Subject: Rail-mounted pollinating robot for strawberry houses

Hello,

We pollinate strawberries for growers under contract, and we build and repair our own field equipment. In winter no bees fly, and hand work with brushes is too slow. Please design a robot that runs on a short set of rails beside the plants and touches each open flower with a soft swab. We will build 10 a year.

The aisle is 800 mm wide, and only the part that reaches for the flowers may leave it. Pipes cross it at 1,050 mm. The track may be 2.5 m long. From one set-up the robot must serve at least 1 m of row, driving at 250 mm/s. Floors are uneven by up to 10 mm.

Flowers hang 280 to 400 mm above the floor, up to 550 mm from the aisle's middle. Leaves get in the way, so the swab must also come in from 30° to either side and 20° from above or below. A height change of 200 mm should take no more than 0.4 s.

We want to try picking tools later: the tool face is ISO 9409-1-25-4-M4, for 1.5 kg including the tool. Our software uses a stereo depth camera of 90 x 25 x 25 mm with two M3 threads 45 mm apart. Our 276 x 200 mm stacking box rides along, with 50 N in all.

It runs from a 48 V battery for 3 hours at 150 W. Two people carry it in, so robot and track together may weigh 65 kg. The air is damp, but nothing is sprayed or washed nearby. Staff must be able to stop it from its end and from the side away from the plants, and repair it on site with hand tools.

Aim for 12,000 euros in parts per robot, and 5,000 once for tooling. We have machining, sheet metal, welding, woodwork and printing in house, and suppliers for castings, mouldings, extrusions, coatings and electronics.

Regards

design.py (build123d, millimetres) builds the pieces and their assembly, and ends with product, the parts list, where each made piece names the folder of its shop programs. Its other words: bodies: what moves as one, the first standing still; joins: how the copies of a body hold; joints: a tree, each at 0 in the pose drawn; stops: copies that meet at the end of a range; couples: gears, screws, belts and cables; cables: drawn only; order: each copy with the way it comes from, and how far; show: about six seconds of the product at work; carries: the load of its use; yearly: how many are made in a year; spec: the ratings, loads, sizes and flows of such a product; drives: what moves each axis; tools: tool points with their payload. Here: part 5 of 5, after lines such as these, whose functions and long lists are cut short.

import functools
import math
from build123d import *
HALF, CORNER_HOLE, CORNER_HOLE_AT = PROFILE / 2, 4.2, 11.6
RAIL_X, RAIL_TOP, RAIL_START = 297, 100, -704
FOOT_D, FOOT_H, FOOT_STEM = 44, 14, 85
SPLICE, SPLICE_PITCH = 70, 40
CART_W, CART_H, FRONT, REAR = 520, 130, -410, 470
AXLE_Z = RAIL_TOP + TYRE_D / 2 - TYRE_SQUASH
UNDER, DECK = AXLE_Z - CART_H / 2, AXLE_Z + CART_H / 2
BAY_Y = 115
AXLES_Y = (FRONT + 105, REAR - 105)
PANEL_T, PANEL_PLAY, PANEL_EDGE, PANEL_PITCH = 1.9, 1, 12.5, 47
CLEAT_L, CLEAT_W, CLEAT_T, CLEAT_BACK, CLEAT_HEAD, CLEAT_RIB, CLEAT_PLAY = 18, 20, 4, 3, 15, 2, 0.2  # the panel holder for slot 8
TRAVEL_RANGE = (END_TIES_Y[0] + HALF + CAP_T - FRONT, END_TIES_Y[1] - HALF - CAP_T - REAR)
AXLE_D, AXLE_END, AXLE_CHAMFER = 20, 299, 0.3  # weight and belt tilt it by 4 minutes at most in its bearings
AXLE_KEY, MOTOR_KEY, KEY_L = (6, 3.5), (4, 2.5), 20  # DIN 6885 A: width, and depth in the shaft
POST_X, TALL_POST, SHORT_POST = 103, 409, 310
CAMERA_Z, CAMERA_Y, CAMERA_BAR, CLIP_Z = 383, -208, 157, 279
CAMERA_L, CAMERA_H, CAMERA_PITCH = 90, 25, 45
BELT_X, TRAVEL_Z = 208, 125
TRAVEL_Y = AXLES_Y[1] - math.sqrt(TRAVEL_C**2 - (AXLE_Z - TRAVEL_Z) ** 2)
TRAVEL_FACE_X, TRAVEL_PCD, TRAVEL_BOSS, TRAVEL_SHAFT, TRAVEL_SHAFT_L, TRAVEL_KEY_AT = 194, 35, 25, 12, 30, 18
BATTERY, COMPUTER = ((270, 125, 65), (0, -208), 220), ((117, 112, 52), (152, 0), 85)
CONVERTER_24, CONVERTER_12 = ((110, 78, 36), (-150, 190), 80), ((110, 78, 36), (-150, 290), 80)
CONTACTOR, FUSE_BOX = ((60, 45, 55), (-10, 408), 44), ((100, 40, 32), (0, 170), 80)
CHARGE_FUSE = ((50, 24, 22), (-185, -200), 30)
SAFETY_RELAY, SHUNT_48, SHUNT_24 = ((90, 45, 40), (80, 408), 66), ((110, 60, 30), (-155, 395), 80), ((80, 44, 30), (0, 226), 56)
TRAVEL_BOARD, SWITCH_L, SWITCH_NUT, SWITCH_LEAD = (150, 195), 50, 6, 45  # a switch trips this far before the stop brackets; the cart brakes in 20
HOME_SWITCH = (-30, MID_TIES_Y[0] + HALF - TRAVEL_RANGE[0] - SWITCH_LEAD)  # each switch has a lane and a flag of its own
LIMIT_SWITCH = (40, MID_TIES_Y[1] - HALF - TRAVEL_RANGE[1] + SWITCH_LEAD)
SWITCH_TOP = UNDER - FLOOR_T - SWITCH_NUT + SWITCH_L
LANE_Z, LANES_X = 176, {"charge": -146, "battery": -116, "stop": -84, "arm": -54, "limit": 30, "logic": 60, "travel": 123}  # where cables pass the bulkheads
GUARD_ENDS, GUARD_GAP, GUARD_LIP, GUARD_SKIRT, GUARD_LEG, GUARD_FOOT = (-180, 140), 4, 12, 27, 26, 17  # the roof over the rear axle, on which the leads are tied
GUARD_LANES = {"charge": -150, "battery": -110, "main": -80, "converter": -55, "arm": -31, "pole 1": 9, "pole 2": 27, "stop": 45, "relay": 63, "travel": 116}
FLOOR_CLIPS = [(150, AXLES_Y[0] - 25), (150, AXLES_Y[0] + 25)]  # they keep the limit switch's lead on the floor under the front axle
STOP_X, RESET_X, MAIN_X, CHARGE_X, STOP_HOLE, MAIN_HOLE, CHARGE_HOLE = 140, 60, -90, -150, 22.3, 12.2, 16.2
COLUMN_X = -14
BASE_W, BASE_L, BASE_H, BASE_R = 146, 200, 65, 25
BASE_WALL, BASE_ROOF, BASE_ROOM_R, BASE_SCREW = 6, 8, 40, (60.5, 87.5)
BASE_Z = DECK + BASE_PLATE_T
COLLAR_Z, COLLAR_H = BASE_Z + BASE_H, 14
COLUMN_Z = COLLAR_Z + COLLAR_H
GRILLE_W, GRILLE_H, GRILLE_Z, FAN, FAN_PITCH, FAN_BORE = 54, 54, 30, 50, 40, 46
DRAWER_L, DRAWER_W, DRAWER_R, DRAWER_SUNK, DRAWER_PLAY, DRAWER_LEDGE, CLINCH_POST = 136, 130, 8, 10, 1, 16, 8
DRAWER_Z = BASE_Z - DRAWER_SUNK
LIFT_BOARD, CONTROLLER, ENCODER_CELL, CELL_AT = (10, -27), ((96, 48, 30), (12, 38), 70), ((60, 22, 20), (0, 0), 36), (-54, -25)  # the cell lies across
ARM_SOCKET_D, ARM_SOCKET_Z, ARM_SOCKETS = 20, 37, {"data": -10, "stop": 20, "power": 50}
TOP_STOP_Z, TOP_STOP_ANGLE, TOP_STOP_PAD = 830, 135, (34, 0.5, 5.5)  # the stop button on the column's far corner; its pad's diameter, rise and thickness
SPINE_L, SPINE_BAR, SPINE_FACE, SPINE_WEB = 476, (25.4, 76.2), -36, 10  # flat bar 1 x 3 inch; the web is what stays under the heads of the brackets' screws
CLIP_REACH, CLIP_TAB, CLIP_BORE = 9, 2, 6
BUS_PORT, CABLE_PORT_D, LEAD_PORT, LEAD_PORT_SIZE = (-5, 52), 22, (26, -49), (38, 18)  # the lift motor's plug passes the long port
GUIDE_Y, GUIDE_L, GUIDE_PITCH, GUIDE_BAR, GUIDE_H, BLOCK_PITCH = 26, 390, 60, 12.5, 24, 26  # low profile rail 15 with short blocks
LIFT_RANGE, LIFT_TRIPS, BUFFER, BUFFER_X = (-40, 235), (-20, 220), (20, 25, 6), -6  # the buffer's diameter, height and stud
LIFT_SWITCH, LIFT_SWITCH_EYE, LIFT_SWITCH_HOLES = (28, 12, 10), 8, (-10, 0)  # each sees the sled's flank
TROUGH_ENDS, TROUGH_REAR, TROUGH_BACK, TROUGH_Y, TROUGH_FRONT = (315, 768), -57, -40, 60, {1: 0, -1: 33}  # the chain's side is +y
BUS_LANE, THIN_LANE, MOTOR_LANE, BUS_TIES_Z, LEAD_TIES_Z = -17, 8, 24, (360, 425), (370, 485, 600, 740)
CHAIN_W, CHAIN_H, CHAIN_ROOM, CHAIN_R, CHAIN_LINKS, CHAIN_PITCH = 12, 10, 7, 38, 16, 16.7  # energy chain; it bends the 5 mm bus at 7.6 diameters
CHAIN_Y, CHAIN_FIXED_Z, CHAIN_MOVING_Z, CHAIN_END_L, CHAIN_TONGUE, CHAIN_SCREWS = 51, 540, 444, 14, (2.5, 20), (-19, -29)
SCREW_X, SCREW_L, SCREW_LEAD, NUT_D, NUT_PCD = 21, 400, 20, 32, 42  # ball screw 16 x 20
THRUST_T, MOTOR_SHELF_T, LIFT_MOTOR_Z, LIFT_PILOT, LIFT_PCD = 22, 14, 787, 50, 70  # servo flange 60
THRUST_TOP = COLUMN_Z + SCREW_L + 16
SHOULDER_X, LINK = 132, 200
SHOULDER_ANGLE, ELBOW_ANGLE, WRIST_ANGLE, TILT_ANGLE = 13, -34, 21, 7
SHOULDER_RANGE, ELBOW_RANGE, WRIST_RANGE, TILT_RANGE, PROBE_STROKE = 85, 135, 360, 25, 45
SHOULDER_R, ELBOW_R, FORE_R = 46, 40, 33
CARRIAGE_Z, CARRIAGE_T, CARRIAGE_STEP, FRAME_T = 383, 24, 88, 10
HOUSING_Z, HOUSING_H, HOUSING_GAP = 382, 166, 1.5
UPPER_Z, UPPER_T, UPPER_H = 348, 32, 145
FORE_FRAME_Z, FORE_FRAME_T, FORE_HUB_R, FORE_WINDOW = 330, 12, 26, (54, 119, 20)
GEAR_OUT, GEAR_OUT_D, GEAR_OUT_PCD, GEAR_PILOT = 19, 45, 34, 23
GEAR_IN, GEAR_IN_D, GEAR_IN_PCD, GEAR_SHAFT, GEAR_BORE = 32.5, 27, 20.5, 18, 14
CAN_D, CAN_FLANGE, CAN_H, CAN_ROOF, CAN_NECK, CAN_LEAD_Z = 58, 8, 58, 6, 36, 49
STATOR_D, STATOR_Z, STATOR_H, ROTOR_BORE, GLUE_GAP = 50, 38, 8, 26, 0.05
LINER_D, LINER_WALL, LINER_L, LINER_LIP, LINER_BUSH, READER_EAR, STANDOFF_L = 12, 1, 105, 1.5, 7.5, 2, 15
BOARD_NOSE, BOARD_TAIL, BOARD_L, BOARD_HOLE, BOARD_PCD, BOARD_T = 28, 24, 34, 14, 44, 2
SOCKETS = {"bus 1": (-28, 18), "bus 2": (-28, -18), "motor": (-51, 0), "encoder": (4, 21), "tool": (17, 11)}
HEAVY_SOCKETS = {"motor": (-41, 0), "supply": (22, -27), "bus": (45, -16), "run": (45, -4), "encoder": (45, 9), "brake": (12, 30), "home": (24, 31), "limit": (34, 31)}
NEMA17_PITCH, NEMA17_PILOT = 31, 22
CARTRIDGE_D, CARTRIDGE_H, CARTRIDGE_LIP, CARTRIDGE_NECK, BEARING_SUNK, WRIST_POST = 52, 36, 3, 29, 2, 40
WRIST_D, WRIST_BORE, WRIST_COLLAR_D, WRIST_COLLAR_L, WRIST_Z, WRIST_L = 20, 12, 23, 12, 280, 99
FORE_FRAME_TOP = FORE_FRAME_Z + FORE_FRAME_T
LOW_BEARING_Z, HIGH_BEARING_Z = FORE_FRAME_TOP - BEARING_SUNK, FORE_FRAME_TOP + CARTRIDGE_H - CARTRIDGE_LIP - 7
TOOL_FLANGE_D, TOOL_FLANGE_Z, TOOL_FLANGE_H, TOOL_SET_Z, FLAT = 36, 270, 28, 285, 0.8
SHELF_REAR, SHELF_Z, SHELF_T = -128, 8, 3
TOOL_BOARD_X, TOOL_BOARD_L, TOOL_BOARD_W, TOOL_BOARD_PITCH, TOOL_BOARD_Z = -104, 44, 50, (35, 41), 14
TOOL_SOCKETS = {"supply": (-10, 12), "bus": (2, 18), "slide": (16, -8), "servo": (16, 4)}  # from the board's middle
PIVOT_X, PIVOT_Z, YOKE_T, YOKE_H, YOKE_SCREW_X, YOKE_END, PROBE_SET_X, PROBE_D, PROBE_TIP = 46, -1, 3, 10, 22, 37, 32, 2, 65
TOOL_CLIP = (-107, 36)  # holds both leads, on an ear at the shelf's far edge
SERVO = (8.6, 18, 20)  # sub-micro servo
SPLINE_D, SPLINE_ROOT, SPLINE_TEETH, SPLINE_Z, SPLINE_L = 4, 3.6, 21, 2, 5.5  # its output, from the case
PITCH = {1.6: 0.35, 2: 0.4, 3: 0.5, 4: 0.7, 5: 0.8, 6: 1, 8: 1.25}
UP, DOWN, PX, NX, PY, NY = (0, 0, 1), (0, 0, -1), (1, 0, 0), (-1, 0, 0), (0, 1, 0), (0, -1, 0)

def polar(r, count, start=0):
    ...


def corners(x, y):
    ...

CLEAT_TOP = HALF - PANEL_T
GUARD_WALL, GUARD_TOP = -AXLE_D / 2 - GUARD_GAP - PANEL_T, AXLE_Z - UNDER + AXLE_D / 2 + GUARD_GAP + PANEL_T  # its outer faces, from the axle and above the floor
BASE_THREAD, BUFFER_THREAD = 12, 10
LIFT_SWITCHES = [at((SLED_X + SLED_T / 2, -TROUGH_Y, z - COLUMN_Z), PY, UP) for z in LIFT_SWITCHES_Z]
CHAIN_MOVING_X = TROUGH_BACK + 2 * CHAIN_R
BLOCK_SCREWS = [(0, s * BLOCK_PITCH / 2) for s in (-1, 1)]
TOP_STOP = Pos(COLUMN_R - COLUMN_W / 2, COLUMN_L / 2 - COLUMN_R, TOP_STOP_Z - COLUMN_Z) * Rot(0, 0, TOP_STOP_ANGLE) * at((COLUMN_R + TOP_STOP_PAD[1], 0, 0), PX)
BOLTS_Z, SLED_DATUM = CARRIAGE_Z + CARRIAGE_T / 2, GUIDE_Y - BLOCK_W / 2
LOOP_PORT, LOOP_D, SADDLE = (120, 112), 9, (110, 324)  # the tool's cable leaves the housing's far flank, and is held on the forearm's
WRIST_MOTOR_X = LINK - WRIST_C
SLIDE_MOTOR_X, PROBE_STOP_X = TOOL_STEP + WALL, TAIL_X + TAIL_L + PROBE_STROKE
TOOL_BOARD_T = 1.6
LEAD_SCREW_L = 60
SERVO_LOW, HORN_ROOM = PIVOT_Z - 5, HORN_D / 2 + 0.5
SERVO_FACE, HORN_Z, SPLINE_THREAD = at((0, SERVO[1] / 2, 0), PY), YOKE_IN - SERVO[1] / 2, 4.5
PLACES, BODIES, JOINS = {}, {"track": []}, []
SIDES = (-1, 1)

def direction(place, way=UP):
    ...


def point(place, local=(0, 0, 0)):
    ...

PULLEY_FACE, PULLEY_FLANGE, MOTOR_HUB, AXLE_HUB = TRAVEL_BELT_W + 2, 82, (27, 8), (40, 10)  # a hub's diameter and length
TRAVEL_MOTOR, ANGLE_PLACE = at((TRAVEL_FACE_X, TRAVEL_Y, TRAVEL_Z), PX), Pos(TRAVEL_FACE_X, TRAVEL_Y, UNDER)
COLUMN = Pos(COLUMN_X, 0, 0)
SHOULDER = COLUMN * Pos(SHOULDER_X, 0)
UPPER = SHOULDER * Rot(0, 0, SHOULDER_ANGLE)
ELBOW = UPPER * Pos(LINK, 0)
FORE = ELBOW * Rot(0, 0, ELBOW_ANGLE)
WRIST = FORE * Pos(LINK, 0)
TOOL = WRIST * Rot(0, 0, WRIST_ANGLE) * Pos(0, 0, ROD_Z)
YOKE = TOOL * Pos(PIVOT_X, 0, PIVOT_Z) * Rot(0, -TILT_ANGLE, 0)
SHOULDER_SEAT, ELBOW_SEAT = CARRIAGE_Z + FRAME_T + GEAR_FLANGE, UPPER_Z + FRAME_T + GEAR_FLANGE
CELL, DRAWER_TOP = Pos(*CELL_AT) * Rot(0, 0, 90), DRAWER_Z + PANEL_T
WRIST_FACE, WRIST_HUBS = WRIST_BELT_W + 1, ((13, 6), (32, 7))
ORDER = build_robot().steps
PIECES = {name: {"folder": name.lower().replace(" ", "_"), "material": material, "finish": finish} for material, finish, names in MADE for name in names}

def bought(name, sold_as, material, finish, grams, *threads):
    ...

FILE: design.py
def tapped_holes(d, points, z0, z1):
    return [{"male": False, "d": d, "pitch": PITCH[d], "from": [x, y, z0], "to": [x, y, z1]} for x, y in points]


def thread(d, pitch, z0, z1, male=True):
    return [{"male": male, "d": d, "pitch": pitch, "from": [0, 0, z0], "to": [0, 0, z1]}]


def set_screw_hole(d, hole, hub, z):
    return [{"male": False, "d": d, "pitch": PITCH[d], "from": [0, hole / 2, z - hub[1] / 2], "to": [0, hub[0] / 2, z - hub[1] / 2]}]


STANDARDS = {"Cap screw": "ISO4762", "Button screw": "ISO7380", "Sunk screw": "ISO10642", "Set screw": "ISO4026", "Tapping screw": "TAPPING"}
for piece in PLACES:
    kind, _, size = piece.rpartition(" ")
    if kind in STANDARDS:
        PIECES[piece] = {"bought": f"{STANDARDS[kind]} {size}"}
for piece in ("Button screw M4x16", "Button screw M5x12", "Cap screw M6x20", "Sunk screw M3x8", "Sunk screw M3x12", "Sunk screw M5x12", "Tapping screw 2.2x6.5", "Tapping screw 2.2x9.5"):
    PIECES[piece]["finish"] = "zinc steel"
for piece, sold_as in (("Nut M8", "ISO4032 M8"), ("Dowel 4x12", "ISO2338 4x12"), ("Nut M12x1", "ISO4035 M12x1"), ("Insert M2", "INSERT M2x3"), ("Insert M3", "INSERT M3x4"), ("Insert M4", "INSERT M4x6"),
                       ("Clinch nut M3", "CLINCH M3"), ("Clinch nut M4", "CLINCH M4"), ("Clinch standoff M3x8", "STANDOFF M3x8")):
    PIECES[piece] = {"bought": sold_as}
for ring_name in ("outer ring", "inner ring"):
    for place_name, number in (("Axle", 6804), ("Foot", 6000), ("Wrist", 6804)):
        PIECES[f"{place_name} bearing {ring_name}"] = {"bought": f"BEARING {number}"}
    bought(f"Thrust bearing {ring_name}", "angular contact ball bearing 7001, 12 x 28 x 8, for paired mounting", "bearing steel", "steel", 13 if ring_name == "outer ring" else 8)

MIDDLE = [(0, 0)]
for size in (5, 6):
    bought(f"Hammer nut M{size}", f"hammer nut for profile 30, slot 8, M{size}, steel", "mild steel", "zinc steel", 3.6, tapped_holes(size, MIDDLE, 1.6, -4.2))
bought("Slot nut M8", "slide-in T-slot nut for profile 30, slot 8, M8, steel", "mild steel", "zinc steel", 9, tapped_holes(8, MIDDLE, 1.6, -4.2))
bought("Splice bar", "straight connector for profile 30, slot 8, 70 long, two M6", "mild steel", "zinc steel", 38, tapped_holes(6, [(s * SPLICE_PITCH / 2, 0) for s in SIDES], 1.6, -4.2))
bought("Corner bracket", "die-cast corner bracket 28 x 28 x 20 for profile 30", "aluminium", "aluminium", 14)
bought("Panel holder", "panel holder clip for profile 30, slot 8, 18 long, for flush 2 mm panels, with a sprung foot and an M4 nut", "PA6-GF30", "black plastic", 6,
       [{"male": False, "d": 4, "pitch": PITCH[4], "from": [PANEL_EDGE, CLEAT_TOP, 0], "to": [PANEL_EDGE, CLEAT_TOP - CLEAT_T, 0]}])
bought("End cap", "end cap for profile 30 x 30, with a ribbed pin", "PA6", "black plastic", 3)
bought("Levelling foot", "levelling foot M8 x 65, pressed steel base 44, 200 kg", "mild steel", "chrome", 65, thread(8, 1.25, FOOT_H + 6, FOOT_STEM))
bought("Handle", "bow handle 120, 10 round, with screw-on feet", "stainless steel 304", "stainless steel", 140)
bought("Bin", "stacking box 276 x 200 x 104", "PP", "#0b9a1b plastic", 330)
bought("Cable clip", "cable clip for profile slot 8", "PA6", "#b9b9b6 plastic", 4)
bought("Cable saddle", "screw-on cable clamp for 9 mm, M3", "PA6", "white plastic", 1)
bought("Blanking plug", "domed blanking plug for a 10 mm hole, ribbed", "LDPE", "#b3202a plastic", 1.5)
bought("Tie mount", "screw-on cable tie mount 24 x 12 x 10, M3", "PA6", "black plastic", 2.4)
bought("Wheel washer", "large or penny washer M5, 30 x 1.5, zinc steel", "mild steel", "zinc steel", 8)
bought("Motor washer", "large or penny washer ISO7093 M3, 9 x 0.8, zinc steel", "mild steel", "zinc steel", 0.3)
bought("Stop pin", "hardened dowel pin 5 m6 x 20, steel, ISO 8734", "bearing steel", "ground steel", 3)
bought("Stop pad", "polyurethane bumper 6 x 4.5, 90 Shore A", "rubber", "#c9a23a rubber", 0.15)
bought("Lock nut", "self-locking slotted shaft nut M12 x 1, 21 x 7.6", "steel C45", "zinc steel", 11, thread(12, 1, 0, 7.6, False))
bought("Grommet", "rubber grommet for a 12 mm hole, 12 x 8, 2 mm panel", "rubber", "black rubber", 0.95)
bought("Loop grommet", "rubber strain relief grommet for a 14 mm hole, bore 8.8, 2.5 mm panel", "rubber", "black rubber", 1)
bought("Liner bush", "push-in cable bush for a 10 mm hole, bore 7.5", "rubber", "black rubber", 0.3)
bought("Liner guide", "flanged polymer plain bush 12 x 14 x 4, flange 20", "PA6", "#3a3a3c plastic", 0.4)
bought("P-clip", "nylon P-clip 6 mm, band 8 wide, M3", "PA6", "black plastic", 0.5)
bought("Cable tie", "cable tie 2.5 x 100, nylon, 80 N", "PA6", "black plastic", 0.2)
bought("Chain end", "end piece with strain relief, one of a pair that come with their energy chain 12 x 10, inside 7 x 7, bend radius 38, 16 links of 16.7", "PA6-GF30", "black plastic", 2)
bought("Tie sleeve", "spacer sleeve for M5, 8 x 11, zinc steel", "mild steel", "zinc steel", 2.4)
bought("Lead bush", "push-in cable bush for a 5.5 mm hole, bore 4.5", "rubber", "black rubber", 0.1)
bought("Circlip", "retaining ring for a 20 mm shaft, 1.2 thick, groove 19 (DIN 471)", "spring steel", "blackened steel", 1.3)
for size, _ in (MOTOR_KEY, AXLE_KEY):
    bought(f"Key {size}x{size}x{KEY_L}", f"parallel key DIN6885 A {size} x {size} x {KEY_L}, steel C45", "steel C45", "steel", round(0.0074 * size**2 * KEY_L, 1))
for size in (STANDOFF_L, WRIST_POST):
    bought(f"Standoff M3x{size}", f"brass spacer pillar M3 x {size} with a 6 mm stud, hexagon 5.5", "brass", "brass", 0.22 * size, thread(3, 0.5, 0, -6), tapped_holes(3, MIDDLE, size, size - 6))
bought("Buffer", "damping polyurethane buffer 20 x 25, 90 Shore A, 3 kN at 8 mm, 12 J, one stud M6 x 10", "rubber", "#c9a23a rubber", 15, thread(6, 1, 0, -BUFFER_THREAD))
bought("Cart foot", "rubber foot 20 x 14, one stud M5 x 10", "rubber", "black rubber", 9, thread(5, 0.8, 0, -BUFFER_THREAD))

for piece, sold_as, unit, finish, grams in (
    ("Battery", "battery pack 48 V 10 Ah, lithium cells in a closed case with protection board, 30 A fuse, thermistor, covered terminals, charge port and two M4 inserts", BATTERY, "#24405e plastic", 3000),
    ("Computer", "fanless mini computer 12 V 25 W with USB 3, CAN and wireless", COMPUTER, "dark grey paint", 650),
    ("Converter 24 V", "DC-DC converter 48 V to 24 V 150 W", CONVERTER_24, "aluminium", 380),
    ("Converter 12 V", "DC-DC converter 48 V to 12 V 100 W", CONVERTER_12, "aluminium", 380),
    ("Contactor", "safety contactor 12 V coil, 2 poles 30 A DC, with precharge resistor and mirror contact", CONTACTOR, "grey plastic", 250),
    ("Safety relay", "safety relay 12 V 2 W, two channels, monitored reset, two instant contacts and two delayed by 0.5 s", SAFETY_RELAY, "yellow plastic", 160),
    ("Brake shunt 48 V", "shunt regulator with braking resistor, clamps at 56 V, 14 A peak, 50 W", SHUNT_48, "aluminium", 220),
    ("Brake shunt 24 V", "shunt regulator with braking resistor, clamps at 27 V, 6 A peak, 15 W", SHUNT_24, "aluminium", 110),
    ("Encoder cell", "encoder backup battery, lithium cell AA 3.6 V 2.4 Ah in a closed holder with fuse", ENCODER_CELL, "black plastic", 30),
    ("Fuse box", "fuse box 58 V, 4 separate ways: fuses 15 A, 5 A, 3 A, 1 A", FUSE_BOX, "black plastic", 90),
    ("Charge fuse", "covered fuse holder 58 V, 1 way, with a 5 A fuse that breaks 1 kA", CHARGE_FUSE, "black plastic", 25),
    ("Arm controller", "motion controller 12 V 4 W with CAN, inputs, fan output, through terminals and two 48 V outlets with fuses 15 A and 7.5 A", CONTROLLER, "aluminium", 180),
):
    bought(piece, sold_as, "aluminium" if finish == "aluminium" else "ABS", finish, grams, tapped_holes(4, [(s * unit[2] / 2, 0) for s in SIDES], 0, 8))
bought("Stop button", "emergency stop button 22 mm, 40 mm head, twist release, 2 NC", "PA6", "red plastic", 56, thread(22, 1.5, -0.5, -13))
bought("Stop button ring", "fixing ring M22 x 1.5", "PA6", "grey plastic", 4, thread(22, 1.5, 0, 6, False))
bought("Main switch", "toggle switch with circuit breaker 20 A 80 V DC, bush M12 x 1", "PA6", "black plastic", 45, thread(12, 1, 0, 8))
bought("Charging socket", "round charging socket M16 x 1, 3 female contacts, 125 V, 7 A", "zinc", "nickel", 11, thread(16, 1, 0, 9.6))
bought("Socket nut", "panel nut M16 x 1", "brass", "nickel", 3, thread(16, 1, 0, 3, False))
bought("Reset button", "push button 16 mm, momentary, 1 NO, 12 V", "stainless steel 304", "blue plastic", 14, thread(16, 1, 0, -12))
for piece, contacts in (("Arm power socket", "3 contacts 25 A"), ("Arm signal socket", "keyed, 7 contacts 5 A")):
    bought(piece, f"round panel connector M20 x 1, {contacts}", "zinc", "nickel", 18, thread(ARM_SOCKET_D, 1, 0, 9.6))
bought("Arm socket nut", "panel nut M20 x 1", "brass", "nickel", 4, thread(ARM_SOCKET_D, 1, 0, 3, False))
for piece in ("Travel home switch", "Travel limit switch"):
    bought(piece, "inductive proximity switch M12 x 1, flush, 6 mm range on all metals, 12 V 10 mA", "brass", "nickel", 25, thread(12, 1, 0, -SWITCH_L))
for piece in ("Lift home switch", "Lift limit switch"):
    bought(piece, "flat inductive proximity switch 28 x 12 x 10, 4 mm range on all metals, 12 V 10 mA", "PBT", "black plastic", 6)
bought("Fan", "axial fan 50 x 50 x 10, 12 V 1 W, 18 m3/h, M4 corner nuts", "PBT", "black plastic", 20, tapped_holes(4, corners(FAN_PITCH / 2, FAN_PITCH / 2), 0, 10))
DEPTH_CAMERA = "stereo depth camera 90 x 25 x 25, USB 3, 5 V 3 W"
bought("Camera", DEPTH_CAMERA, "aluminium", "aluminium", 68, tapped_holes(3, [(s * CAMERA_PITCH / 2, 0) for s in SIDES], 0, 4))
bought("Camera face", DEPTH_CAMERA, "glass", "#10161c plastic", 4)

GEAR_MOTOR = "planetary gear motor 42 mm, 24 V 2.8 A, 110 rpm, 2.7 N m, keyed 12 mm shaft, with encoder and power-off brake"

bought("Travel motor", GEAR_MOTOR, "steel", "grey steel", 880, tapped_holes(4, polar(TRAVEL_PCD / 2, 4, 45), 0, -8))
bought("Travel motor shaft", GEAR_MOTOR, "steel C45", "steel", 32)
bought("Motor pulley", "timing pulley HTD 5M, 24 teeth, 15 mm belt, bore 12, keyway, no flanges", "aluminium 6061", "aluminium", 49, set_screw_hole(4, TRAVEL_SHAFT, MOTOR_HUB, -PULLEY_FACE / 2))
bought("Axle pulley", "timing pulley HTD 5M, 48 teeth, 15 mm belt, bore 20, keyway", "aluminium 6061", "aluminium", 230, set_screw_hole(4, AXLE_D, AXLE_HUB, -PULLEY_FACE / 2 - 1))
bought("Travel belt", "timing belt round-tooth 5 mm, 15 wide, endless, 350 long, 70 teeth", "rubber", "black rubber", 20)
bought("Wrist motor pulley", "timing pulley GT2, 16 teeth, 15 mm belt, bore 5, one set screw", "aluminium 6061", "aluminium", 4.6, set_screw_hole(3, 5, WRIST_HUBS[0], -WRIST_FACE / 2 - 1))
bought("Wrist pulley", "timing pulley GT2, 80 teeth, 15 mm belt, bore 20", "aluminium 6061", "aluminium", 90, set_screw_hole(4, WRIST_D, WRIST_HUBS[1], -WRIST_FACE / 2 - 1))
bought("Wrist belt", "timing belt round-tooth 2 mm, 15 wide, endless, 220 long, 110 teeth", "rubber", "black rubber", 4)
for piece in ("Travel belt", "Wrist belt", "Grommet", "Loop grommet", "Cable tie"):
    PIECES[piece]["flexible"] = True

GUIDE, BALL_SCREW = "profile rail and carriage 15, low, short block, 390 long, 5.35 kN", "ball screw and nut 16 x 20, thread 400 long, 6.5 kN"
bought("Guide rail", GUIDE, "bearing steel", "ground steel", 488)
bought("Guide block", GUIDE, "bearing steel", "ground steel", 110, tapped_holes(4, BLOCK_SCREWS, GUIDE_H, GUIDE_H - 6))
bought("Ball screw", BALL_SCREW, "bearing steel", "ground steel", 620, thread(12, 1, SCREW_L + 15, SCREW_L + 26))
bought("Ball nut", BALL_SCREW, "bearing steel", "ground steel", 228)
bought("Coupling", "jaw coupling 30 x 35 with clamp hubs, bores 10 and 14, 7 N m", "aluminium", "aluminium", 50)
LIFT_SERVO = "servo motor 60 mm, 48 V 200 W 6 A, 0.64 N m, 3000 rpm, with encoder and power-off brake"
bought("Lift motor", LIFT_SERVO, "aluminium", "black paint", 1290)
bought("Lift motor shaft", LIFT_SERVO, "steel C45", "steel", 60)
WRIST_SERVO = "servo motor 42 mm, 48 V 50 W 1.5 A, 0.13 N m, 4000 rpm, with battery-backed multi-turn absolute encoder"
bought("Wrist motor", WRIST_SERVO, "aluminium", "black paint", 460, tapped_holes(3, corners(NEMA17_PITCH / 2, NEMA17_PITCH / 2), 0, 5.5))
bought("Wrist motor shaft", WRIST_SERVO, "steel C45", "steel", 6)
RATIOS = {"Shoulder": (80, 7.8), "Elbow": (50, 5.4)}
for joint, (ratio, torque) in RATIOS.items():
    REDUCER = f"strain wave reducer, hollow unit 14, {ratio} to 1, {torque} N m, bore 14"
    bought(joint + " reducer", REDUCER, "alloy steel", "grey steel", 483)
    bought(joint + " reducer output", REDUCER, "bearing steel", "bright steel", 142, tapped_holes(3, polar(GEAR_OUT_PCD / 2, 8), GEAR_OUT, GEAR_OUT - 4.5))
    bought(joint + " reducer input", REDUCER, "alloy steel", "bright steel", 74, tapped_holes(3, polar(GEAR_IN_PCD / 2, 6), -GEAR_IN, 4.5 - GEAR_IN))
FRAMELESS = "frameless torque motor 50 x 8, bore 26, 48 V 3.4 A, 0.25 N m"
bought("Motor stator", FRAMELESS, "laminated silicon steel", "copper", 83)
bought("Motor rotor", FRAMELESS, "steel ring with neodymium magnets", "nickel", 32.5)
bought("Encoder ring", "magnetic encoder ring 34, bore 26, absolute track", "steel", "dark grey steel", 11)
bought("Encoder reader", "magnetic encoder reader for ring 34, multi-turn absolute 18 bit, 5 V, counts turns on a 3.6 V backup input", "PBT", "black plastic", 14)
SLIDE_MOTOR, TILT_SERVO = "micro metal gear motor N20, 6 V 0.4 A, 1000 rpm, with encoder and lead screw M4 x 60", "hobby servo sub-micro 4 g, 5 V 0.3 A, 0.05 N m"
bought("Slide motor", SLIDE_MOTOR, "steel", "steel", 12, tapped_holes(1.6, [(-4.5, 0), (4.5, 0)], 0, -2))
bought("Slide motor screw", SLIDE_MOTOR, "steel", "steel", 5, thread(4, 0.7, 1, LEAD_SCREW_L))
bought("Tilt servo", TILT_SERVO, "PC", "#5a4a48 plastic", 3.7)
bought("Tilt servo output", TILT_SERVO, "PA6", "white plastic", 0.15, tapped_holes(2, MIDDLE, SPLINE_L, SPLINE_L - SPLINE_THREAD))
bought("Servo horn", "single-arm servo horn for a 4 mm spline of 21 teeth, arm 12", "PA6", "white plastic", 0.25)
SWAB = "pollinating swab with a pointed cotton bud, 2 mm stick"
bought("Probe", SWAB, "beech", "#efe6cf plastic", 0.1)
bought("Probe bud", SWAB, "felt", "#f4f1e6 plastic", 0.02)

# ================================================================ Motion
def joint(name, kind, on, moves, place, axis=UP, limits=None):
    return {"name": name, "type": kind, "on": on, "moves": moves, "at": point(place), "axis": direction(place, axis), **({"range": list(limits)} if limits else {})}


def about(middle, swing):
    return -swing - middle, swing - middle


JOINTS = [
    joint("travel", "slide", "track", "cart", Pos(0, 0, RAIL_TOP), PY, TRAVEL_RANGE) | {"lifts_off": True},  # its weight keeps the cart on the rails
    joint("front axle", "hinge", "cart", "front axle", Pos(0, AXLES_Y[0], AXLE_Z), PX),
    joint("rear axle", "hinge", "cart", "rear axle", Pos(0, AXLES_Y[1], AXLE_Z), PX),
    joint("travel rotor", "hinge", "cart", "travel rotor", TRAVEL_MOTOR),
    joint("lift", "slide", "cart", "carriage", COLUMN * Pos(SPINE_FACE, GUIDE_Y, BOLTS_Z), UP, LIFT_RANGE),
    joint("lift screw", "hinge", "cart", "lift screw", COLUMN * Pos(SCREW_X, 0, THRUST_TOP)),
    # Shoulder and elbow have the arm's own ranges. On this cart the tall post ends the shoulder's at -64, and the camera at -58 while the lift is low;
    # low down the tool also meets hoods and deck. The controller keeps out of these
    joint("shoulder", "hinge", "carriage", "upper arm", SHOULDER * Pos(0, 0, SHOULDER_SEAT - GEAR_OUT), UP, about(SHOULDER_ANGLE, SHOULDER_RANGE)),
    joint("shoulder rotor", "hinge", "carriage", "shoulder rotor", SHOULDER * Pos(0, 0, SHOULDER_SEAT)),
    joint("elbow", "hinge", "upper arm", "forearm", ELBOW * Pos(0, 0, ELBOW_SEAT - GEAR_OUT), UP, about(ELBOW_ANGLE, ELBOW_RANGE)),
    joint("elbow rotor", "hinge", "upper arm", "elbow rotor", ELBOW * Pos(0, 0, ELBOW_SEAT)),
    # The wrist has the arm's own range too. This tool's leads hang outside, so the controller keeps it within 150 each way, short of where they touch the neck
    joint("wrist", "hinge", "forearm", "tool", WRIST * Pos(0, 0, LOW_BEARING_Z), UP, about(WRIST_ANGLE, WRIST_RANGE)),
    joint("wrist rotor", "hinge", "forearm", "wrist rotor", FORE * Pos(WRIST_MOTOR_X, 0, FORE_FRAME_TOP)),
    joint("probe", "slide", "tool", "head", TOOL, PX, (-1, PROBE_STROKE)),
    joint("probe screw", "hinge", "tool", "probe screw", TOOL * Pos(SLIDE_MOTOR_X, 0), PX),
    joint("tilt", "hinge", "head", "yoke", YOKE, NY, about(TILT_ANGLE, TILT_RANGE)),
]
STOPS = [
    {"joint": "travel", "at": TRAVEL_RANGE[0], "between": ["End cap-11", "Corner bracket-1"]},
    {"joint": "travel", "at": TRAVEL_RANGE[1], "between": ["End cap-13", "Corner bracket-3"]},
    {"joint": "lift", "at": LIFT_RANGE[0], "between": ["Sled-1", "Buffer-1"]},
    {"joint": "lift", "at": LIFT_RANGE[1], "between": ["Sled-1", "Buffer-2"]},
    {"joint": "probe", "at": -1, "between": ["Probe head-1", "Tool body-1"]},
    {"joint": "probe", "at": PROBE_STROKE, "between": ["Tail block-1", "Tool body-1"]},
]
COUPLES = [
    {"follows": "front axle", "drive": "travel", "between": ["Tyre-1", "Front rail-1"], "friction": True},
    {"follows": "rear axle", "drive": "travel", "between": ["Tyre-3", "Rear rail-1"], "friction": True},
    {"follows": "travel rotor", "drive": "rear axle", "between": ["Motor pulley-1", "Axle pulley-1"], "belt": "Travel belt-1"},
    {"follows": "lift screw", "drive": "lift", "ratio": -360 / SCREW_LEAD, "between": ["Ball screw-1", "Ball nut-1"], "unit": True},
    *[{"follows": name.lower() + " rotor", "drive": name.lower(), "ratio": -ratio, "between": [name + " reducer input-1", name + " reducer output-1"], "unit": True} for name, (ratio, _) in RATIOS.items()],
    {"follows": "wrist rotor", "drive": "wrist", "between": ["Wrist motor pulley-1", "Wrist pulley-1"], "belt": "Wrist belt-1"},
    {"follows": "probe screw", "drive": "probe", "ratio": -360 / PITCH[4], "between": ["Slide motor screw-1", "Insert M4-9"]},
]
DRIVES = [
    {"joint": "travel", "by": ["Travel motor-1", "Travel motor shaft-1"], "rated": 85, "peak": 170, "speed": 300, "brake": True},
    {"joint": "lift", "by": ["Lift motor-1", "Lift motor shaft-1"], "rated": 180, "peak": 540, "speed": 1000, "brake": True},
    {"joint": "shoulder", "by": ["Motor stator-1", "Motor rotor-1"], "rated": 7.8, "peak": 23, "speed": 180},
    {"joint": "elbow", "by": ["Motor stator-2", "Motor rotor-2"], "rated": 5.4, "peak": 18, "speed": 180},
    {"joint": "wrist", "by": ["Wrist motor-1", "Wrist motor shaft-1"], "rated": 0.6, "peak": 1.7, "speed": 1000},
    {"joint": "probe", "by": ["Slide motor-1", "Slide motor screw-1"], "rated": 10, "peak": 25, "speed": 9},  # on 5 V; it finds home at its rear stop
    {"joint": "tilt", "by": ["Tilt servo-1", "Tilt servo output-1"], "rated": 0.02, "peak": 0.05, "speed": 400},
]


# ================================================================ Cables
def run(body, frame, *stations):
    """Stations (place, heading) in a frame of the body."""
    return [[body, point(frame, place), direction(frame, tuple(Vector(heading).normalized()))] for place, heading in stations]


def cable(d, *runs, finish="black rubber"):
    return {"d": d, "finish": finish, "through": [station for stations in runs for station in stations]}


def in_cart(*stations):
    return run("cart", Location(), *stations)


def terminal(unit, side, across=0):
    (w, _, h), (x, y), _ = unit
    return x + side * (w / 2 - 9), y + across, (DRAWER_TOP if unit in (CONTROLLER, ENCODER_CELL) else UNDER) + h - 4


def jumper(d, start, end, height, frame=Location(), body="cart", **finish):
    """A lead that rises from one terminal and comes down on another."""
    along = Vector(end[0] - start[0], end[1] - start[1]).normalized()
    bend = min(5 * d, math.dist(start[:2], end[:2]) / 2)
    tops = [Vector(start[0], start[1], height) + along * bend, Vector(end[0], end[1], height) - along * bend]
    tops = tops[:1] if (tops[1] - tops[0]).length < 1 else tops
    return cable(d, run(body, frame, (start, UP), *[(tuple(top), tuple(along)) for top in tops], (end, DOWN)), **finish)


def socket(name, top, middle=(0, 0), across=0):
    """A socket of the drive board whose upper face lies at top."""
    return middle[0] + SOCKETS[name][0], middle[1] + SOCKETS[name][1] + across, top


def heavy_socket(name, middle):
    """A socket of the travel's or the lift's board."""
    return middle[0] + HEAVY_SOCKETS[name][0], middle[1] + HEAVY_SOCKETS[name][1], (DRAWER_Z + CLINCH_POST if middle is LIFT_BOARD else UNDER + STANDOFF_L) + BOARD_T


def into_arm(name):
    """A lead rises through the open bay and is plugged into the base's back."""
    x, y, z = COLUMN_X - BASE_W / 2 - PANEL_T - 9.6, ARM_SOCKETS[name], BASE_Z + ARM_SOCKET_Z
    return ((x - 38, y, DECK), UP), ((x - 38, y, z - 24), UP), ((x - 14, y, z), PX), ((x, y, z), PX)


def from_back_plate(d, name, *stations, **finish):
    return cable(d, run("cart", COLUMN, ((12 - BASE_W / 2, ARM_SOCKETS[name], BASE_Z + ARM_SOCKET_Z), PX), *stations), **finish)


def over_guard(lane, d, way):
    """Two stations at the edges of the axle guard, between which the lead is tied down."""
    return [((GUARD_LANES[lane], AXLES_Y[1] + k * way[1] * GUARD_LIP, UNDER + GUARD_TOP + d / 2), way) for k in SIDES]


def down_trough(name, top=LEAD_TIES_Z[-1]):
    """A lead runs down through its ties in the lead trough, and through the port."""
    x, height, port = TROUGH_LEADS[name]
    return ((x, height - TROUGH_Y, top), DOWN), ((x, height - TROUGH_Y, LEAD_TIES_Z[0]), DOWN), ((*port, COLUMN_Z - 2), DOWN), ((*port, COLLAR_Z - BASE_ROOF), DOWN)


def service_loop(start, end, z, reach):
    """From the roof a lead runs out along x to reach, and back to its terminal: its slack lets the drawer come out far enough to unplug it."""
    out, side, r = math.copysign(1, reach - start[0]), math.copysign(1, end[1] - start[1]), min(abs(end[1] - start[1]) / 2, 20)
    bight = [((reach, y, z), (0, side, 0)) for y in dict.fromkeys((start[1] + side * r, end[1] - side * r))]
    return (((reach - out * r, start[1], z), (out, 0, 0)), *bight, ((reach - out * r, end[1], z), (-out, 0, 0)), ((end[0] + out * 15, end[1], z), (-out, 0, 0)), (end, DOWN))


def through_chain(d, below=(), beyond=(), **finish):
    """The energy chain stands as an arch from the chain trough's end piece to the carriage's."""
    fixed, moving = TROUGH_BACK + CHAIN_H / 2, CHAIN_MOVING_X + CHAIN_H / 2
    bow = (CHAIN_LINKS * CHAIN_PITCH - math.pi * CHAIN_R + CHAIN_FIXED_Z + CHAIN_MOVING_Z) / 2
    return cable(d, run("cart", COLUMN, *below, ((fixed, CHAIN_Y, CHAIN_FIXED_Z), UP), ((fixed, CHAIN_Y, bow), UP), ((fixed + CHAIN_R, CHAIN_Y, bow + CHAIN_R), PX)),
                 run("carriage", COLUMN, ((moving, CHAIN_Y, bow), DOWN), ((moving, CHAIN_Y, CHAIN_MOVING_Z), DOWN), *beyond), **finish)


def tool_socket(name, across=0):
    return TOOL_BOARD_X + TOOL_SOCKETS[name][0], TOOL_SOCKETS[name][1] + across, TOOL_BOARD_TOP


def joint_leads(body, frame, seat, top):
    """The stator's three wires and the encoder's lead run round the board's edge to their sockets."""
    tail, side = -BOARD_L - BOARD_TAIL - 2, BOARD_NOSE + 3
    phases = [cable(1.5, run(body, frame, ((-STATOR_D / 2 + 1.6, 1.5 * k, seat + CAN_LEAD_Z), NX), ((-CAN_D / 2 - 8, 1.5 * k, seat + CAN_LEAD_Z), NX), ((tail, 3 * k, top - 6), UP), ((tail, 3 * k, top + 10), UP),
                             (socket("motor", top + 10, across=3 * k), DOWN), (socket("motor", top, across=3 * k), DOWN)), finish=colour) for k, colour in ((-1, "red rubber"), (0, "yellow rubber"), (1, "blue rubber"))]
    return [*phases, cable(1.6, run(body, frame, ((4, 26.7, seat + CAN_H + 4), PY), ((4, side, seat + CAN_H + 11), UP), ((4, side, top + 7), UP), (socket("encoder", top + 7), DOWN), (socket("encoder", top), DOWN)))]


def through_joint(body, frame, top):
    """The bus goes on from a joint's board down into the liner."""
    x, y = SOCKETS["bus 1"]
    return run(body, frame, (socket("bus 1", top), UP), (socket("bus 1", top + 10), UP), ((x / 2, y / 2, top + 26), (-x, -y, 0)), ((0, 0, top + 10), DOWN))


def bulkhead(name, way, side=1):
    """Two stations, before and behind a grommet; side -1 is the front bulkhead."""
    return [((LANES_X[name], side * (BAY_Y - HALF) + 8 * k * way[1], LANE_Z), way) for k in SIDES]


def through_clip(across):
    """A lead passes the clip on the tool's shelf."""
    x, z = TOOL_CLIP[0] + CLIP_REACH + across, SHELF_Z + SHELF_T + CLIP_BORE / 2 + 1
    return [((x, TOOL_CLIP[1] + k * 5, z), NY) for k in (1, -1)]


def coil(radius, turns):
    angles = [k * math.pi / 2 for k in range(4 * turns + 3)]
    lead = COIL_L / angles[-1]
    return [((COIL[0] + lead * a, COIL[1] - radius * math.cos(a), COIL[2] + radius * math.sin(a)), (lead, radius * math.sin(a), radius * math.cos(a))) for a in angles]


def tool_arch(name, across):
    """From a socket of the tool board over into the body's open rear."""
    start = tool_socket(name, across)
    y = start[1]
    return (start, UP), ((-96, y, 40), UP), ((-90, y, 47), PX), ((-84, y, 39), DOWN), ((-72, y, 27), PX), ((-50, y, 26), PX)


PANEL_BACK = REAR - 2 * PANEL_T - 38
SHOULDER_BOARD, ELBOW_BOARD = (seat + CAN_H + READER_EAR + STANDOFF_L + BOARD_T for seat in (SHOULDER_SEAT, ELBOW_SEAT))
WRIST_BOARD = FORE_FRAME_TOP + CARTRIDGE_H + WRIST_POST + BOARD_T
TOOL_BOARD_TOP = TOOL_BOARD_Z + TOOL_BOARD_T
SADDLE_Y, COIL, COIL_L = FORE_R + LOOP_D / 2 + 2, (134, 50, 324), 22
BUS_D, CARRIAGE_TOP, ON_FLOOR = 5, CARRIAGE_Z + CARRIAGE_T, UNDER + CLIP_BORE / 2 + 1
TROUGH_LEADS = {"motor": (MOTOR_LANE, 3.5, (28, -52)), "encoder": (THIN_LANE - 1.75, 2, (14, -54)), "brake": (THIN_LANE + 2.25, 1.5, (19, -54)),  # x, height over the sheet, place in the port
                "stop": (THIN_LANE + 1.7, 4.6, (21, -45)), "limit": (THIN_LANE - 1.3, 5.4, (15, -49))}
SWITCH_TAILS = [point(Pos(0, 0, COLUMN_Z) * switch, (-LIFT_SWITCH[0] / 2, 0, LIFT_SWITCH[2] / 2)) for switch in LIFT_SWITCHES]
# Each cable of 3 mm or more holds all its cores, supply and return; those in the hollow joints are loose strands in a braid, pinned into their plugs after threading
CABLES = [
    cable(7, in_cart((terminal(BATTERY, -1, 30), UP), ((-122, -150, LANE_Z), PY), *bulkhead("battery", PY, -1), *bulkhead("battery", PY), *over_guard("battery", 7, PY), ((MAIN_X, PANEL_BACK, AXLE_Z + 10), PY)), finish="red rubber"),
    jumper(7, terminal(BATTERY, -1, -30), terminal(CHARGE_FUSE, 1), LANE_Z, finish="red rubber"),  # as heavy as the main lead, up to its fuse
    cable(5, in_cart((terminal(CHARGE_FUSE, -1), UP), ((-176, -155, LANE_Z), (0.7, 1, 0)), *bulkhead("charge", PY, -1), *bulkhead("charge", PY), *over_guard("charge", 5, PY), ((CHARGE_X, REAR - PANEL_T - 12, AXLE_Z), PY))),
    cable(7, in_cart(((MAIN_X, PANEL_BACK, AXLE_Z - 10), NY), *over_guard("main", 7, NY), ((-52, 215, 156), (0.3, -1, -0.2)), (terminal(FUSE_BOX, -1, 8), DOWN)), finish="red rubber"),
    *[cable(d, in_cart((terminal(FUSE_BOX, 1, out), UP), ((GUARD_LANES[lane] + 18, 226, 168), (-0.3, 1, 0.1)), *over_guard(lane, d, PY), (terminal(CONTACTOR, 1, into), DOWN)), finish="red rubber")
      for lane, d, out, into in (("pole 1", 6, 9, -10), ("pole 2", 4, 0, -1))],
    jumper(4, terminal(FUSE_BOX, -1, -9), terminal(CONVERTER_12, 1, -10), 150, finish="red rubber"),
    cable(4, in_cart((terminal(CONTACTOR, -1, 2), UP), *over_guard("converter", 4, NY), ((-92, 240, 164), (-0.4, -1, -0.1)), (terminal(CONVERTER_24, 1), DOWN)), finish="red rubber"),
    jumper(5, terminal(CONTACTOR, -1, 11), terminal(SHUNT_48, 1, 5), 166, finish="red rubber"),
    cable(4, in_cart(((STOP_X, REAR - 47, AXLE_Z), NY), ((STOP_X - 10, 402, AXLE_Z - 4), (-0.6, -0.5, -0.6)), (terminal(SAFETY_RELAY, 1, -11), DOWN))),
    cable(3, in_cart(((RESET_X, REAR - 30, AXLE_Z), NY), ((RESET_X - 8, 425, AXLE_Z - 6), (-0.5, -0.5, -0.7)), (terminal(SAFETY_RELAY, -1, 11), DOWN))),
    jumper(3, terminal(SAFETY_RELAY, -1, 4), terminal(CONTACTOR, 1, 10), 160),
    jumper(3, terminal(CONVERTER_12, 1, 20), terminal(FUSE_BOX, -1, -2), 142),
    cable(3, in_cart((terminal(FUSE_BOX, 1, -8), UP), ((60, 215, 166), (0.1, 1, 0.1)), *over_guard("relay", 3, PY), (terminal(SAFETY_RELAY, -1, -3), DOWN))),
    cable(3, in_cart((terminal(SAFETY_RELAY, 1, 4), UP), *over_guard("travel", 3, NY), ((175, 230, 166), (0.5, -1, -0.2)), (heavy_socket("run", TRAVEL_BOARD), DOWN))),
    jumper(4, terminal(CONVERTER_24, 1, 20), terminal(SHUNT_24, -1), 162, finish="red rubber"),
    jumper(4, terminal(SHUNT_24, 1), heavy_socket("supply", TRAVEL_BOARD), 154, finish="red rubber"),
    cable(4, in_cart((terminal(CONVERTER_12, -1), UP), ((-176, 278, 186), (1, -0.6, 0)), ((30, 152, 186), (1, -0.6, 0)), *bulkhead("logic", NY), ((88, 55, LANE_Z - 4), (0.7, -1, 0)), (terminal(COMPUTER, -1, 30), DOWN))),
    cable(3, in_cart((terminal(COMPUTER, 1, 30), UP), ((175, 50, LANE_Z), (-1, 0.6, 0)), *bulkhead("travel", PY), ((160, 160, LANE_Z - 10), (1, 0.7, -0.3)), (heavy_socket("bus", TRAVEL_BOARD), DOWN))),
    *[cable(d, in_cart((heavy_socket(name, TRAVEL_BOARD), UP), ((88, 232 + k, 144), (-1, 0.3, 0)), ((16, 240 + k, 134), NX), ((k - 10, 268, 128), PY), ((TRAVEL_FACE_X - 156, TRAVEL_Y + 5 - k, TRAVEL_Z), PX)))
      for name, d, k in (("motor", 5, 0), ("brake", 3, 5), ("encoder", 4, 10))],
    jumper(3, (*HOME_SWITCH, SWITCH_TOP), heavy_socket("home", TRAVEL_BOARD), 156),
    cable(3, in_cart(((*LIMIT_SWITCH, SWITCH_TOP), UP), ((70, -372, 148), PX), ((140, -366, 110), (1, 0.5, -0.6)), *[((x + CLIP_REACH, y, ON_FLOOR), PY) for x, y in FLOOR_CLIPS], ((156, -225, 140), (-0.1, 0.6, 1)),
                     ((110, -170, 170), (-1, 0.5, 0)), *bulkhead("limit", PY, -1), *bulkhead("limit", PY), ((120, 195, LANE_Z + 6), (1, 0.6, 0)), (heavy_socket("limit", TRAVEL_BOARD), DOWN))),
    cable(7, in_cart((terminal(CONTACTOR, -1, -8), UP), *over_guard("arm", 7, NY), *bulkhead("arm", NY), ((-95, 60, 192), (-1, -0.3, 0.3)), *into_arm("power")), finish="red rubber"),
    cable(5, in_cart((terminal(SAFETY_RELAY, -1, -11), UP), *over_guard("stop", 5, NY), ((-20, 240, 196), (-0.7, -1, 0)), *bulkhead("stop", NY), ((-104, 34, 192), (-1, -0.9, 0.3)), *into_arm("stop"))),
    cable(4, in_cart((terminal(COMPUTER, -1, -8), UP), ((80, -10, 186), NX), ((-110, ARM_SOCKETS["data"], 194), NX), *into_arm("data"))),
    from_back_plate(6, "power", ((-46, ARM_SOCKETS["power"], BASE_Z + ARM_SOCKET_Z), PX), (terminal(CONTROLLER, -1, 12), DOWN), finish="red rubber"),
    from_back_plate(4, "stop", (terminal(CONTROLLER, -1, -15), DOWN)),
    from_back_plate(4, "data", ((-20, 6, 266), (1, 0.3, 0)), ((34, 20, 268), (1, 0.2, 0)), (terminal(CONTROLLER, 1, -15), DOWN)),
    *[jumper(1.4, point(CELL, terminal(ENCODER_CELL, 1, k)), terminal(CONTROLLER, -1, k / 2 - 10), 262 + k / 2, COLUMN, finish=colour) for k, colour in ((-2, "black rubber"), (2, "red rubber"))],
    cable(3, run("cart", COLUMN * Pos(0, 0, COLUMN_Z) * TOP_STOP, ((0, 0, -47), DOWN)),
          run("cart", COLUMN, ((-14, 10, TOP_STOP_Z), NY), ((-14, -25, TOP_STOP_Z - 4), (0, -1, -0.3)), ((2, -54, LIFT_MOTOR_Z), (0.3, -0.1, -1)), *down_trough("stop"),
              *service_loop(TROUGH_LEADS["stop"][2], terminal(CONTROLLER, -1, -4), 282, 62))),
    cable(4, in_cart(((POST_X + HALF + 11, CAMERA_Y + CAMERA_L / 2, CAMERA_Z - 2), PY), ((POST_X + HALF + 11, CAMERA_Y + 56, CAMERA_Z - 18), DOWN), ((POST_X + 8, -BAY_Y - HALF - 8, 320), DOWN), ((POST_X, -BAY_Y - HALF - 3.3, CLIP_Z + 16), DOWN),
                     ((POST_X, -BAY_Y - HALF - 3.3, CLIP_Z - 14), DOWN), ((90, -BAY_Y - HALF - 7, 246), (-1, 0, -0.7)), ((80, -122, 238), PY), ((80, -90, 236), PY), ((80, -68, 216), DOWN), ((96, -45, 170), (0.4, 0.3, -1)), (terminal(COMPUTER, -1, -35), DOWN))),
    jumper(6, terminal(CONTROLLER, 1, -8), heavy_socket("supply", LIFT_BOARD), 274, COLUMN, finish="red rubber"),
    *[jumper(3, terminal(CONTROLLER, 1, k), heavy_socket(name, LIFT_BOARD), z, COLUMN) for name, k, z in (("bus", 4, 270), ("run", -1, 265))],
    *[cable(1.4, run("cart", COLUMN, ((22, -BASE_L / 2 + BASE_WALL + 10, BASE_Z + 46 + k), PY), ((62, -40, BASE_Z + 51 + k), PY), ((60, 36, BASE_Z + 42 + k), PY), (terminal(CONTROLLER, 1, 12 + k), DOWN)), finish=colour)
      for k, colour in ((0, "black rubber"), (2, "red rubber"))],
    cable(2.5, run("cart", COLUMN, (SWITCH_TAILS[0], DOWN), ((2, -51, COLUMN_Z + 4), (1, 0.6, 0)), ((12, -45, COLUMN_Z - 8), DOWN), ((12, -45, COLLAR_Z - BASE_ROOF), DOWN),
                   *service_loop((12, -45), heavy_socket("home", LIFT_BOARD), 276, -22))),

    cable(2.5, run("cart", COLUMN, (SWITCH_TAILS[1], DOWN), *down_trough("limit", LEAD_TIES_Z[-2]), *service_loop(TROUGH_LEADS["limit"][2], heavy_socket("limit", LIFT_BOARD), 279, -22))),
    *[cable(d, run("cart", COLUMN, ((x, -30, LIFT_MOTOR_Z + 55), NY), ((x, -56, LIFT_MOTOR_Z + 29), DOWN), *down_trough(name),
                   *(service_loop(TROUGH_LEADS[name][2], heavy_socket(name, LIFT_BOARD), z, -22) if z else ())))
      for name, d, x, z in (("motor", 7, MOTOR_LANE, None), ("brake", 3, 13, 272), ("encoder", 4, 7, 267))],
    # Under the roof the motor lead's sheath ends, and its three cores bend over the 30 mm plug
    *[cable(2.8, run("cart", COLUMN, ((28, -52, COLLAR_Z - BASE_ROOF), DOWN), *service_loop((28, -55), point(Pos(0, 10 * k), heavy_socket("motor", LIFT_BOARD)), 280 + 3 * k, 56)), finish=colour)
      for k, colour in ((-1, "red rubber"), (0, "yellow rubber"), (1, "blue rubber"))],
    through_chain(CHAIN_H, finish="#3a3a3c plastic"),
    through_chain(BUS_D,
                  below=[(terminal(CONTROLLER, -1, 3), UP), ((-8, 30, 274), (1, -0.4, 0)), ((14, 24, 274), PX), ((29, 39, 274), PY), ((12, 54, 275), NX), ((*BUS_PORT, COLLAR_Z - 4), UP), ((*BUS_PORT, COLUMN_Z - 4), UP),
                         *[((BUS_LANE, TROUGH_Y - BUS_D / 2, z), UP) for z in BUS_TIES_Z], ((TROUGH_BACK + CHAIN_H / 2 + 1, CHAIN_Y, CHAIN_FIXED_Z - 36), UP)],
                  beyond=[((CHAIN_MOVING_X + CHAIN_H / 2, CHAIN_Y, CHAIN_MOVING_Z - CHAIN_END_L), DOWN), ((55, 39, CARRIAGE_TOP + BUS_D / 2), (1, -0.5, 0)), *[((x, 36, CARRIAGE_TOP + BUS_D / 2), PX) for x in (68, 92)],
                          ((108, 37, CARRIAGE_TOP + 19), UP), ((108, 37, 492), UP), ((105, 10, 518), NY), *[(socket("bus 2", SHOULDER_BOARD + z, (SHOULDER_X, 0)), DOWN) for z in (14, 0)]]),
    *joint_leads("carriage", SHOULDER, SHOULDER_SEAT, SHOULDER_BOARD),
    cable(5, through_joint("carriage", SHOULDER, SHOULDER_BOARD),
          run("upper arm", UPPER, ((0, 0, UPPER_Z + 26), DOWN), ((18, 0, UPPER_Z + 9), PX), ((46, 0, UPPER_Z + 15), PX), ((112, 0, UPPER_Z + 15), PX), ((132, 0, UPPER_Z + 36), UP), ((132, 0, ELBOW_BOARD), UP), ((153, -9, ELBOW_BOARD + 27), (1, -0.44, 0)), (socket("bus 2", ELBOW_BOARD, (LINK, 0)), DOWN))),
    *joint_leads("upper arm", ELBOW, ELBOW_SEAT, ELBOW_BOARD),
    cable(5, through_joint("upper arm", ELBOW, ELBOW_BOARD),
          run("forearm", FORE, ((0, 0, FORE_FRAME_Z + 4), DOWN), ((20, 0, FORE_FRAME_Z - 16), PX), ((93, 0, FORE_FRAME_Z - 16), PX), ((113, 0, FORE_FRAME_Z + 4), UP), ((117.4, 0, WRIST_BOARD - 22), UP), ((124, 0, WRIST_BOARD + 4), (0.5, 0, 1)), ((151, -9, WRIST_BOARD + 27), (1, -0.4, 0)), (socket("bus 2", WRIST_BOARD, (LINK, 0)), DOWN))),
    cable(3, run("forearm", FORE, ((WRIST_MOTOR_X, 19, FORE_FRAME_TOP + 63), PY), ((WRIST_MOTOR_X + 2, 26, WRIST_BOARD), UP), ((WRIST_MOTOR_X + 6, 13, WRIST_BOARD + 18), NY), (socket("motor", WRIST_BOARD, (LINK, 0)), DOWN))),
    cable(2, run("forearm", FORE, ((WRIST_MOTOR_X + 13.4, 13.4, FORE_FRAME_TOP + 63), (1, 1, 0)), ((176, 28, WRIST_BOARD - 3), UP), ((190, 25, WRIST_BOARD + 14), (1, -0.25, 0)), (socket("encoder", WRIST_BOARD, (LINK, 0)), DOWN))),
    cable(4, run("carriage", SHOULDER, (socket("tool", SHOULDER_BOARD), UP), ((20, -6, SHOULDER_BOARD + 32), NY), ((4, -22, SHOULDER_BOARD + 36), NX)),
          run("carriage", COLUMN, ((LOOP_PORT[0], -4, SHOULDER_BOARD + 35), (0, 1, -0.2)), ((LOOP_PORT[0], 30, HOUSING_Z + LOOP_PORT[1]), PY))),
    # The wrapped loop is 610 long from grommet to saddle; with shoulder and elbow both at their ends, the way round the covers is 545 at most
    cable(LOOP_D, run("carriage", COLUMN, ((LOOP_PORT[0], 30, HOUSING_Z + LOOP_PORT[1]), PY), ((LOOP_PORT[0], SHOULDER_R + 2, HOUSING_Z + LOOP_PORT[1]), PY), ((119, 98, 469), (0.05, 0.8, -0.6))),
          run("upper arm", Location(), ((120, 146, 452), (0.5, 0.8, -0.3)), ((142, 174, 425), (0.45, 0.35, -0.8)), ((175, 187, 325), (0.25, -0.1, -1))),
          run("forearm", Location(), ((184, 178, 287), (0.45, -0.2, -0.9)), ((211, 170, 258), (0.8, -0.3, -0.5)), ((260, 153, 252), (0.9, -0.4, 0.1)), ((301, 133, 271), (0.8, -0.45, 0.4))),
          run("forearm", FORE, ((SADDLE[0] - 20, SADDLE_Y, SADDLE[1]), PX), ((SADDLE[0] + 10, SADDLE_Y, SADDLE[1]), PX))),
    cable(2.5, run("forearm", FORE, ((SADDLE[0] + 10, SADDLE_Y, SADDLE[1] - 2), PX), *coil(9.5, 4), ((144, 44, 297), (-0.6, -0.6, -0.5)), ((120, 20, 283), (-0.7, -0.6, -0.4))),
          run("tool", TOOL, ((-99, 52, 32), (-0.2, 0.3, -1)), *through_clip(-1.75), ((-101, 23, 29), NY), (tool_socket("bus"), DOWN))),
    cable(3.5, run("forearm", FORE, ((SADDLE[0] + 10, SADDLE_Y, SADDLE[1] + 2), PX), *coil(13.5, 3), ((153, 50, 297), (-0.4, -0.6, -0.7)), ((134, 30, 278), (-0.7, -0.2, -0.6))),
          run("tool", TOOL, ((-88, 60, 30), (-0.5, 0, -1)), *through_clip(1.25), ((-105, 21, 33), (-1, -1, 0)), (tool_socket("supply"), DOWN))),
    *[cable(1.2, run("tool", TOOL, *tool_arch("slide", 1.25 * k + 2), ((-8, 1.25 * k - 6, 20), PX), ((0, 1.25 * k - 3, 10), DOWN), ((SLIDE_MOTOR_X + 32, 1.25 * k, 0), NX)), finish=colour)
      for k, colour in ((-1, "red rubber"), (0, "white rubber"), (1, "black rubber"))],
    *[cable(0.9, run("tool", TOOL, (tool_socket("slide", 1.25 * k - 2), UP), ((-80, k - 12, 24), PX), ((-8, k - 12, 18), PX), ((0, k - 5, 8), DOWN), ((SLIDE_MOTOR_X + 32, k, -2.5), NX)), finish=colour)
      for k, colour in ((-1, "blue rubber"), (0, "yellow rubber"), (1, "green rubber"))],
    # The servo's wires lie in a fold that is as long as the slide's stroke
    *[cable(1.2, run("tool", TOOL, *tool_arch("servo", 1.25 * k), ((-4, 4 + 1.25 * k, 32), PX), ((-4, 3 + 1.25 * k, 24), NX), ((-32, 1 + 1.25 * k, 24), NX)),
            run("head", TOOL, ((-32, 1.25 * k, 16.5), PX), ((PIVOT_X - 8, 1.25 * k, 16.5), PX), ((PIVOT_X, 1.25 * k, SERVO_LOW + SERVO[2]), (1, 0, -0.7))), finish=colour)
      for k, colour in ((-1, "orange rubber"), (0, "red rubber"), (1, "brown rubber"))],
]

product = {
    "name": "Rail-mounted strawberry robot",
    "yearly": 10,
    "pieces": PIECES,
    "bodies": BODIES,
    "joins": JOINS,
    "joints": JOINTS,
    "stops": STOPS,
    "couples": COUPLES,
    "drives": DRIVES,
    "tools": [{"on": "Tool flange-1", "at": point(WRIST, (0, 0, TOOL_FLANGE_Z)), "payload_kg": 1.5}],
    # Rails: 48 V from the battery (30 A fuse) through the main switch (20 A) to the fuse box. Its 15 A way feeds the arm through the contactor's first pole; its 5 A way the 24 V 6 A converter
    #   through the second; its 3 A way the 12 V 8 A converter, ahead of the contactor; its 1 A way takes 12 V to the safety relay. The charging socket has a 5 A fuse beside the battery.
    #   3.6 V from the encoder cell, along the arm's bus; 12 V, 5 V and 3.3 V on each drive board.
    # Braking: a shunt regulator on each drive rail, behind the contactor, takes what the motors return (lift 85 W and 5 J, travel 25 W and 2 J) at 56 V and 27 V.
    # Stop: both buttons lie in the safety relay's two channels. Its instant contacts drop the 12 V run line, which alone powers the brakes' gate drivers, and at
    #   whose loss every board brakes its motor and the arm controller tells the computer; 0.5 s later the contactor opens. Only the reset button brings both back.
    # Travel motor (2.8 A, 6 A peak), its brake and encoder, and the home and limit switches: heavy drive board 1, on 24 V and CAN from the computer.
    # Lift motor (6 A, 18 A for 0.2 s), its brake and encoder, and the lift's home and limit switches: heavy drive board 2 (20 A; 1.5 mm2, fuse 15 A), on 48 V and CAN from the arm controller, which also feeds the fan.
    # Shoulder, elbow and wrist motors (3.4, 3.4 and 1.5 A; 8 A peak) and their encoders: drive boards 1 to 3, one after another on the bus that runs through the energy chain and the hollow joints.
    #   Together they draw 6.5 A at most from the rail, over two contacts and 0.75 mm2 a pole, behind the 7.5 A fuse. Sockets that an axis doesn't need stay empty.
    # Slide motor (0.4 A), its encoder and the tilt servo: tool board, on 12 V and CAN from the shoulder's board through the wrapped loop. Camera: USB from the computer.
    "cables": CABLES,
    "order": ORDER,
    "show": [
        {"move": {"travel": 300, "lift": 140, "shoulder": 35, "elbow": -70, "wrist": 35}, "seconds": 1.6},
        {"move": {"shoulder": -5, "elbow": 15, "wrist": -10, "lift": 200}, "seconds": 1.2},
        {"move": {"probe": 40, "tilt": 15}, "seconds": 0.7},
        {"move": {"tilt": -25}, "seconds": 0.4},
        {"move": {"probe": 0, "tilt": 0}, "seconds": 0.6},
        {"move": {"travel": 0, "lift": 0, "shoulder": 0, "elbow": 0, "wrist": 0}, "seconds": 1.6},
    ],
    "carries": [{"on": ["Rear deck-1"], "newtons": 50}],
    "spec": {"grams": 50000, "volts": 48, "watts": 150, "run_hours": 3, "mates": [["Tool flange-1", "PCD 25"]]},
}
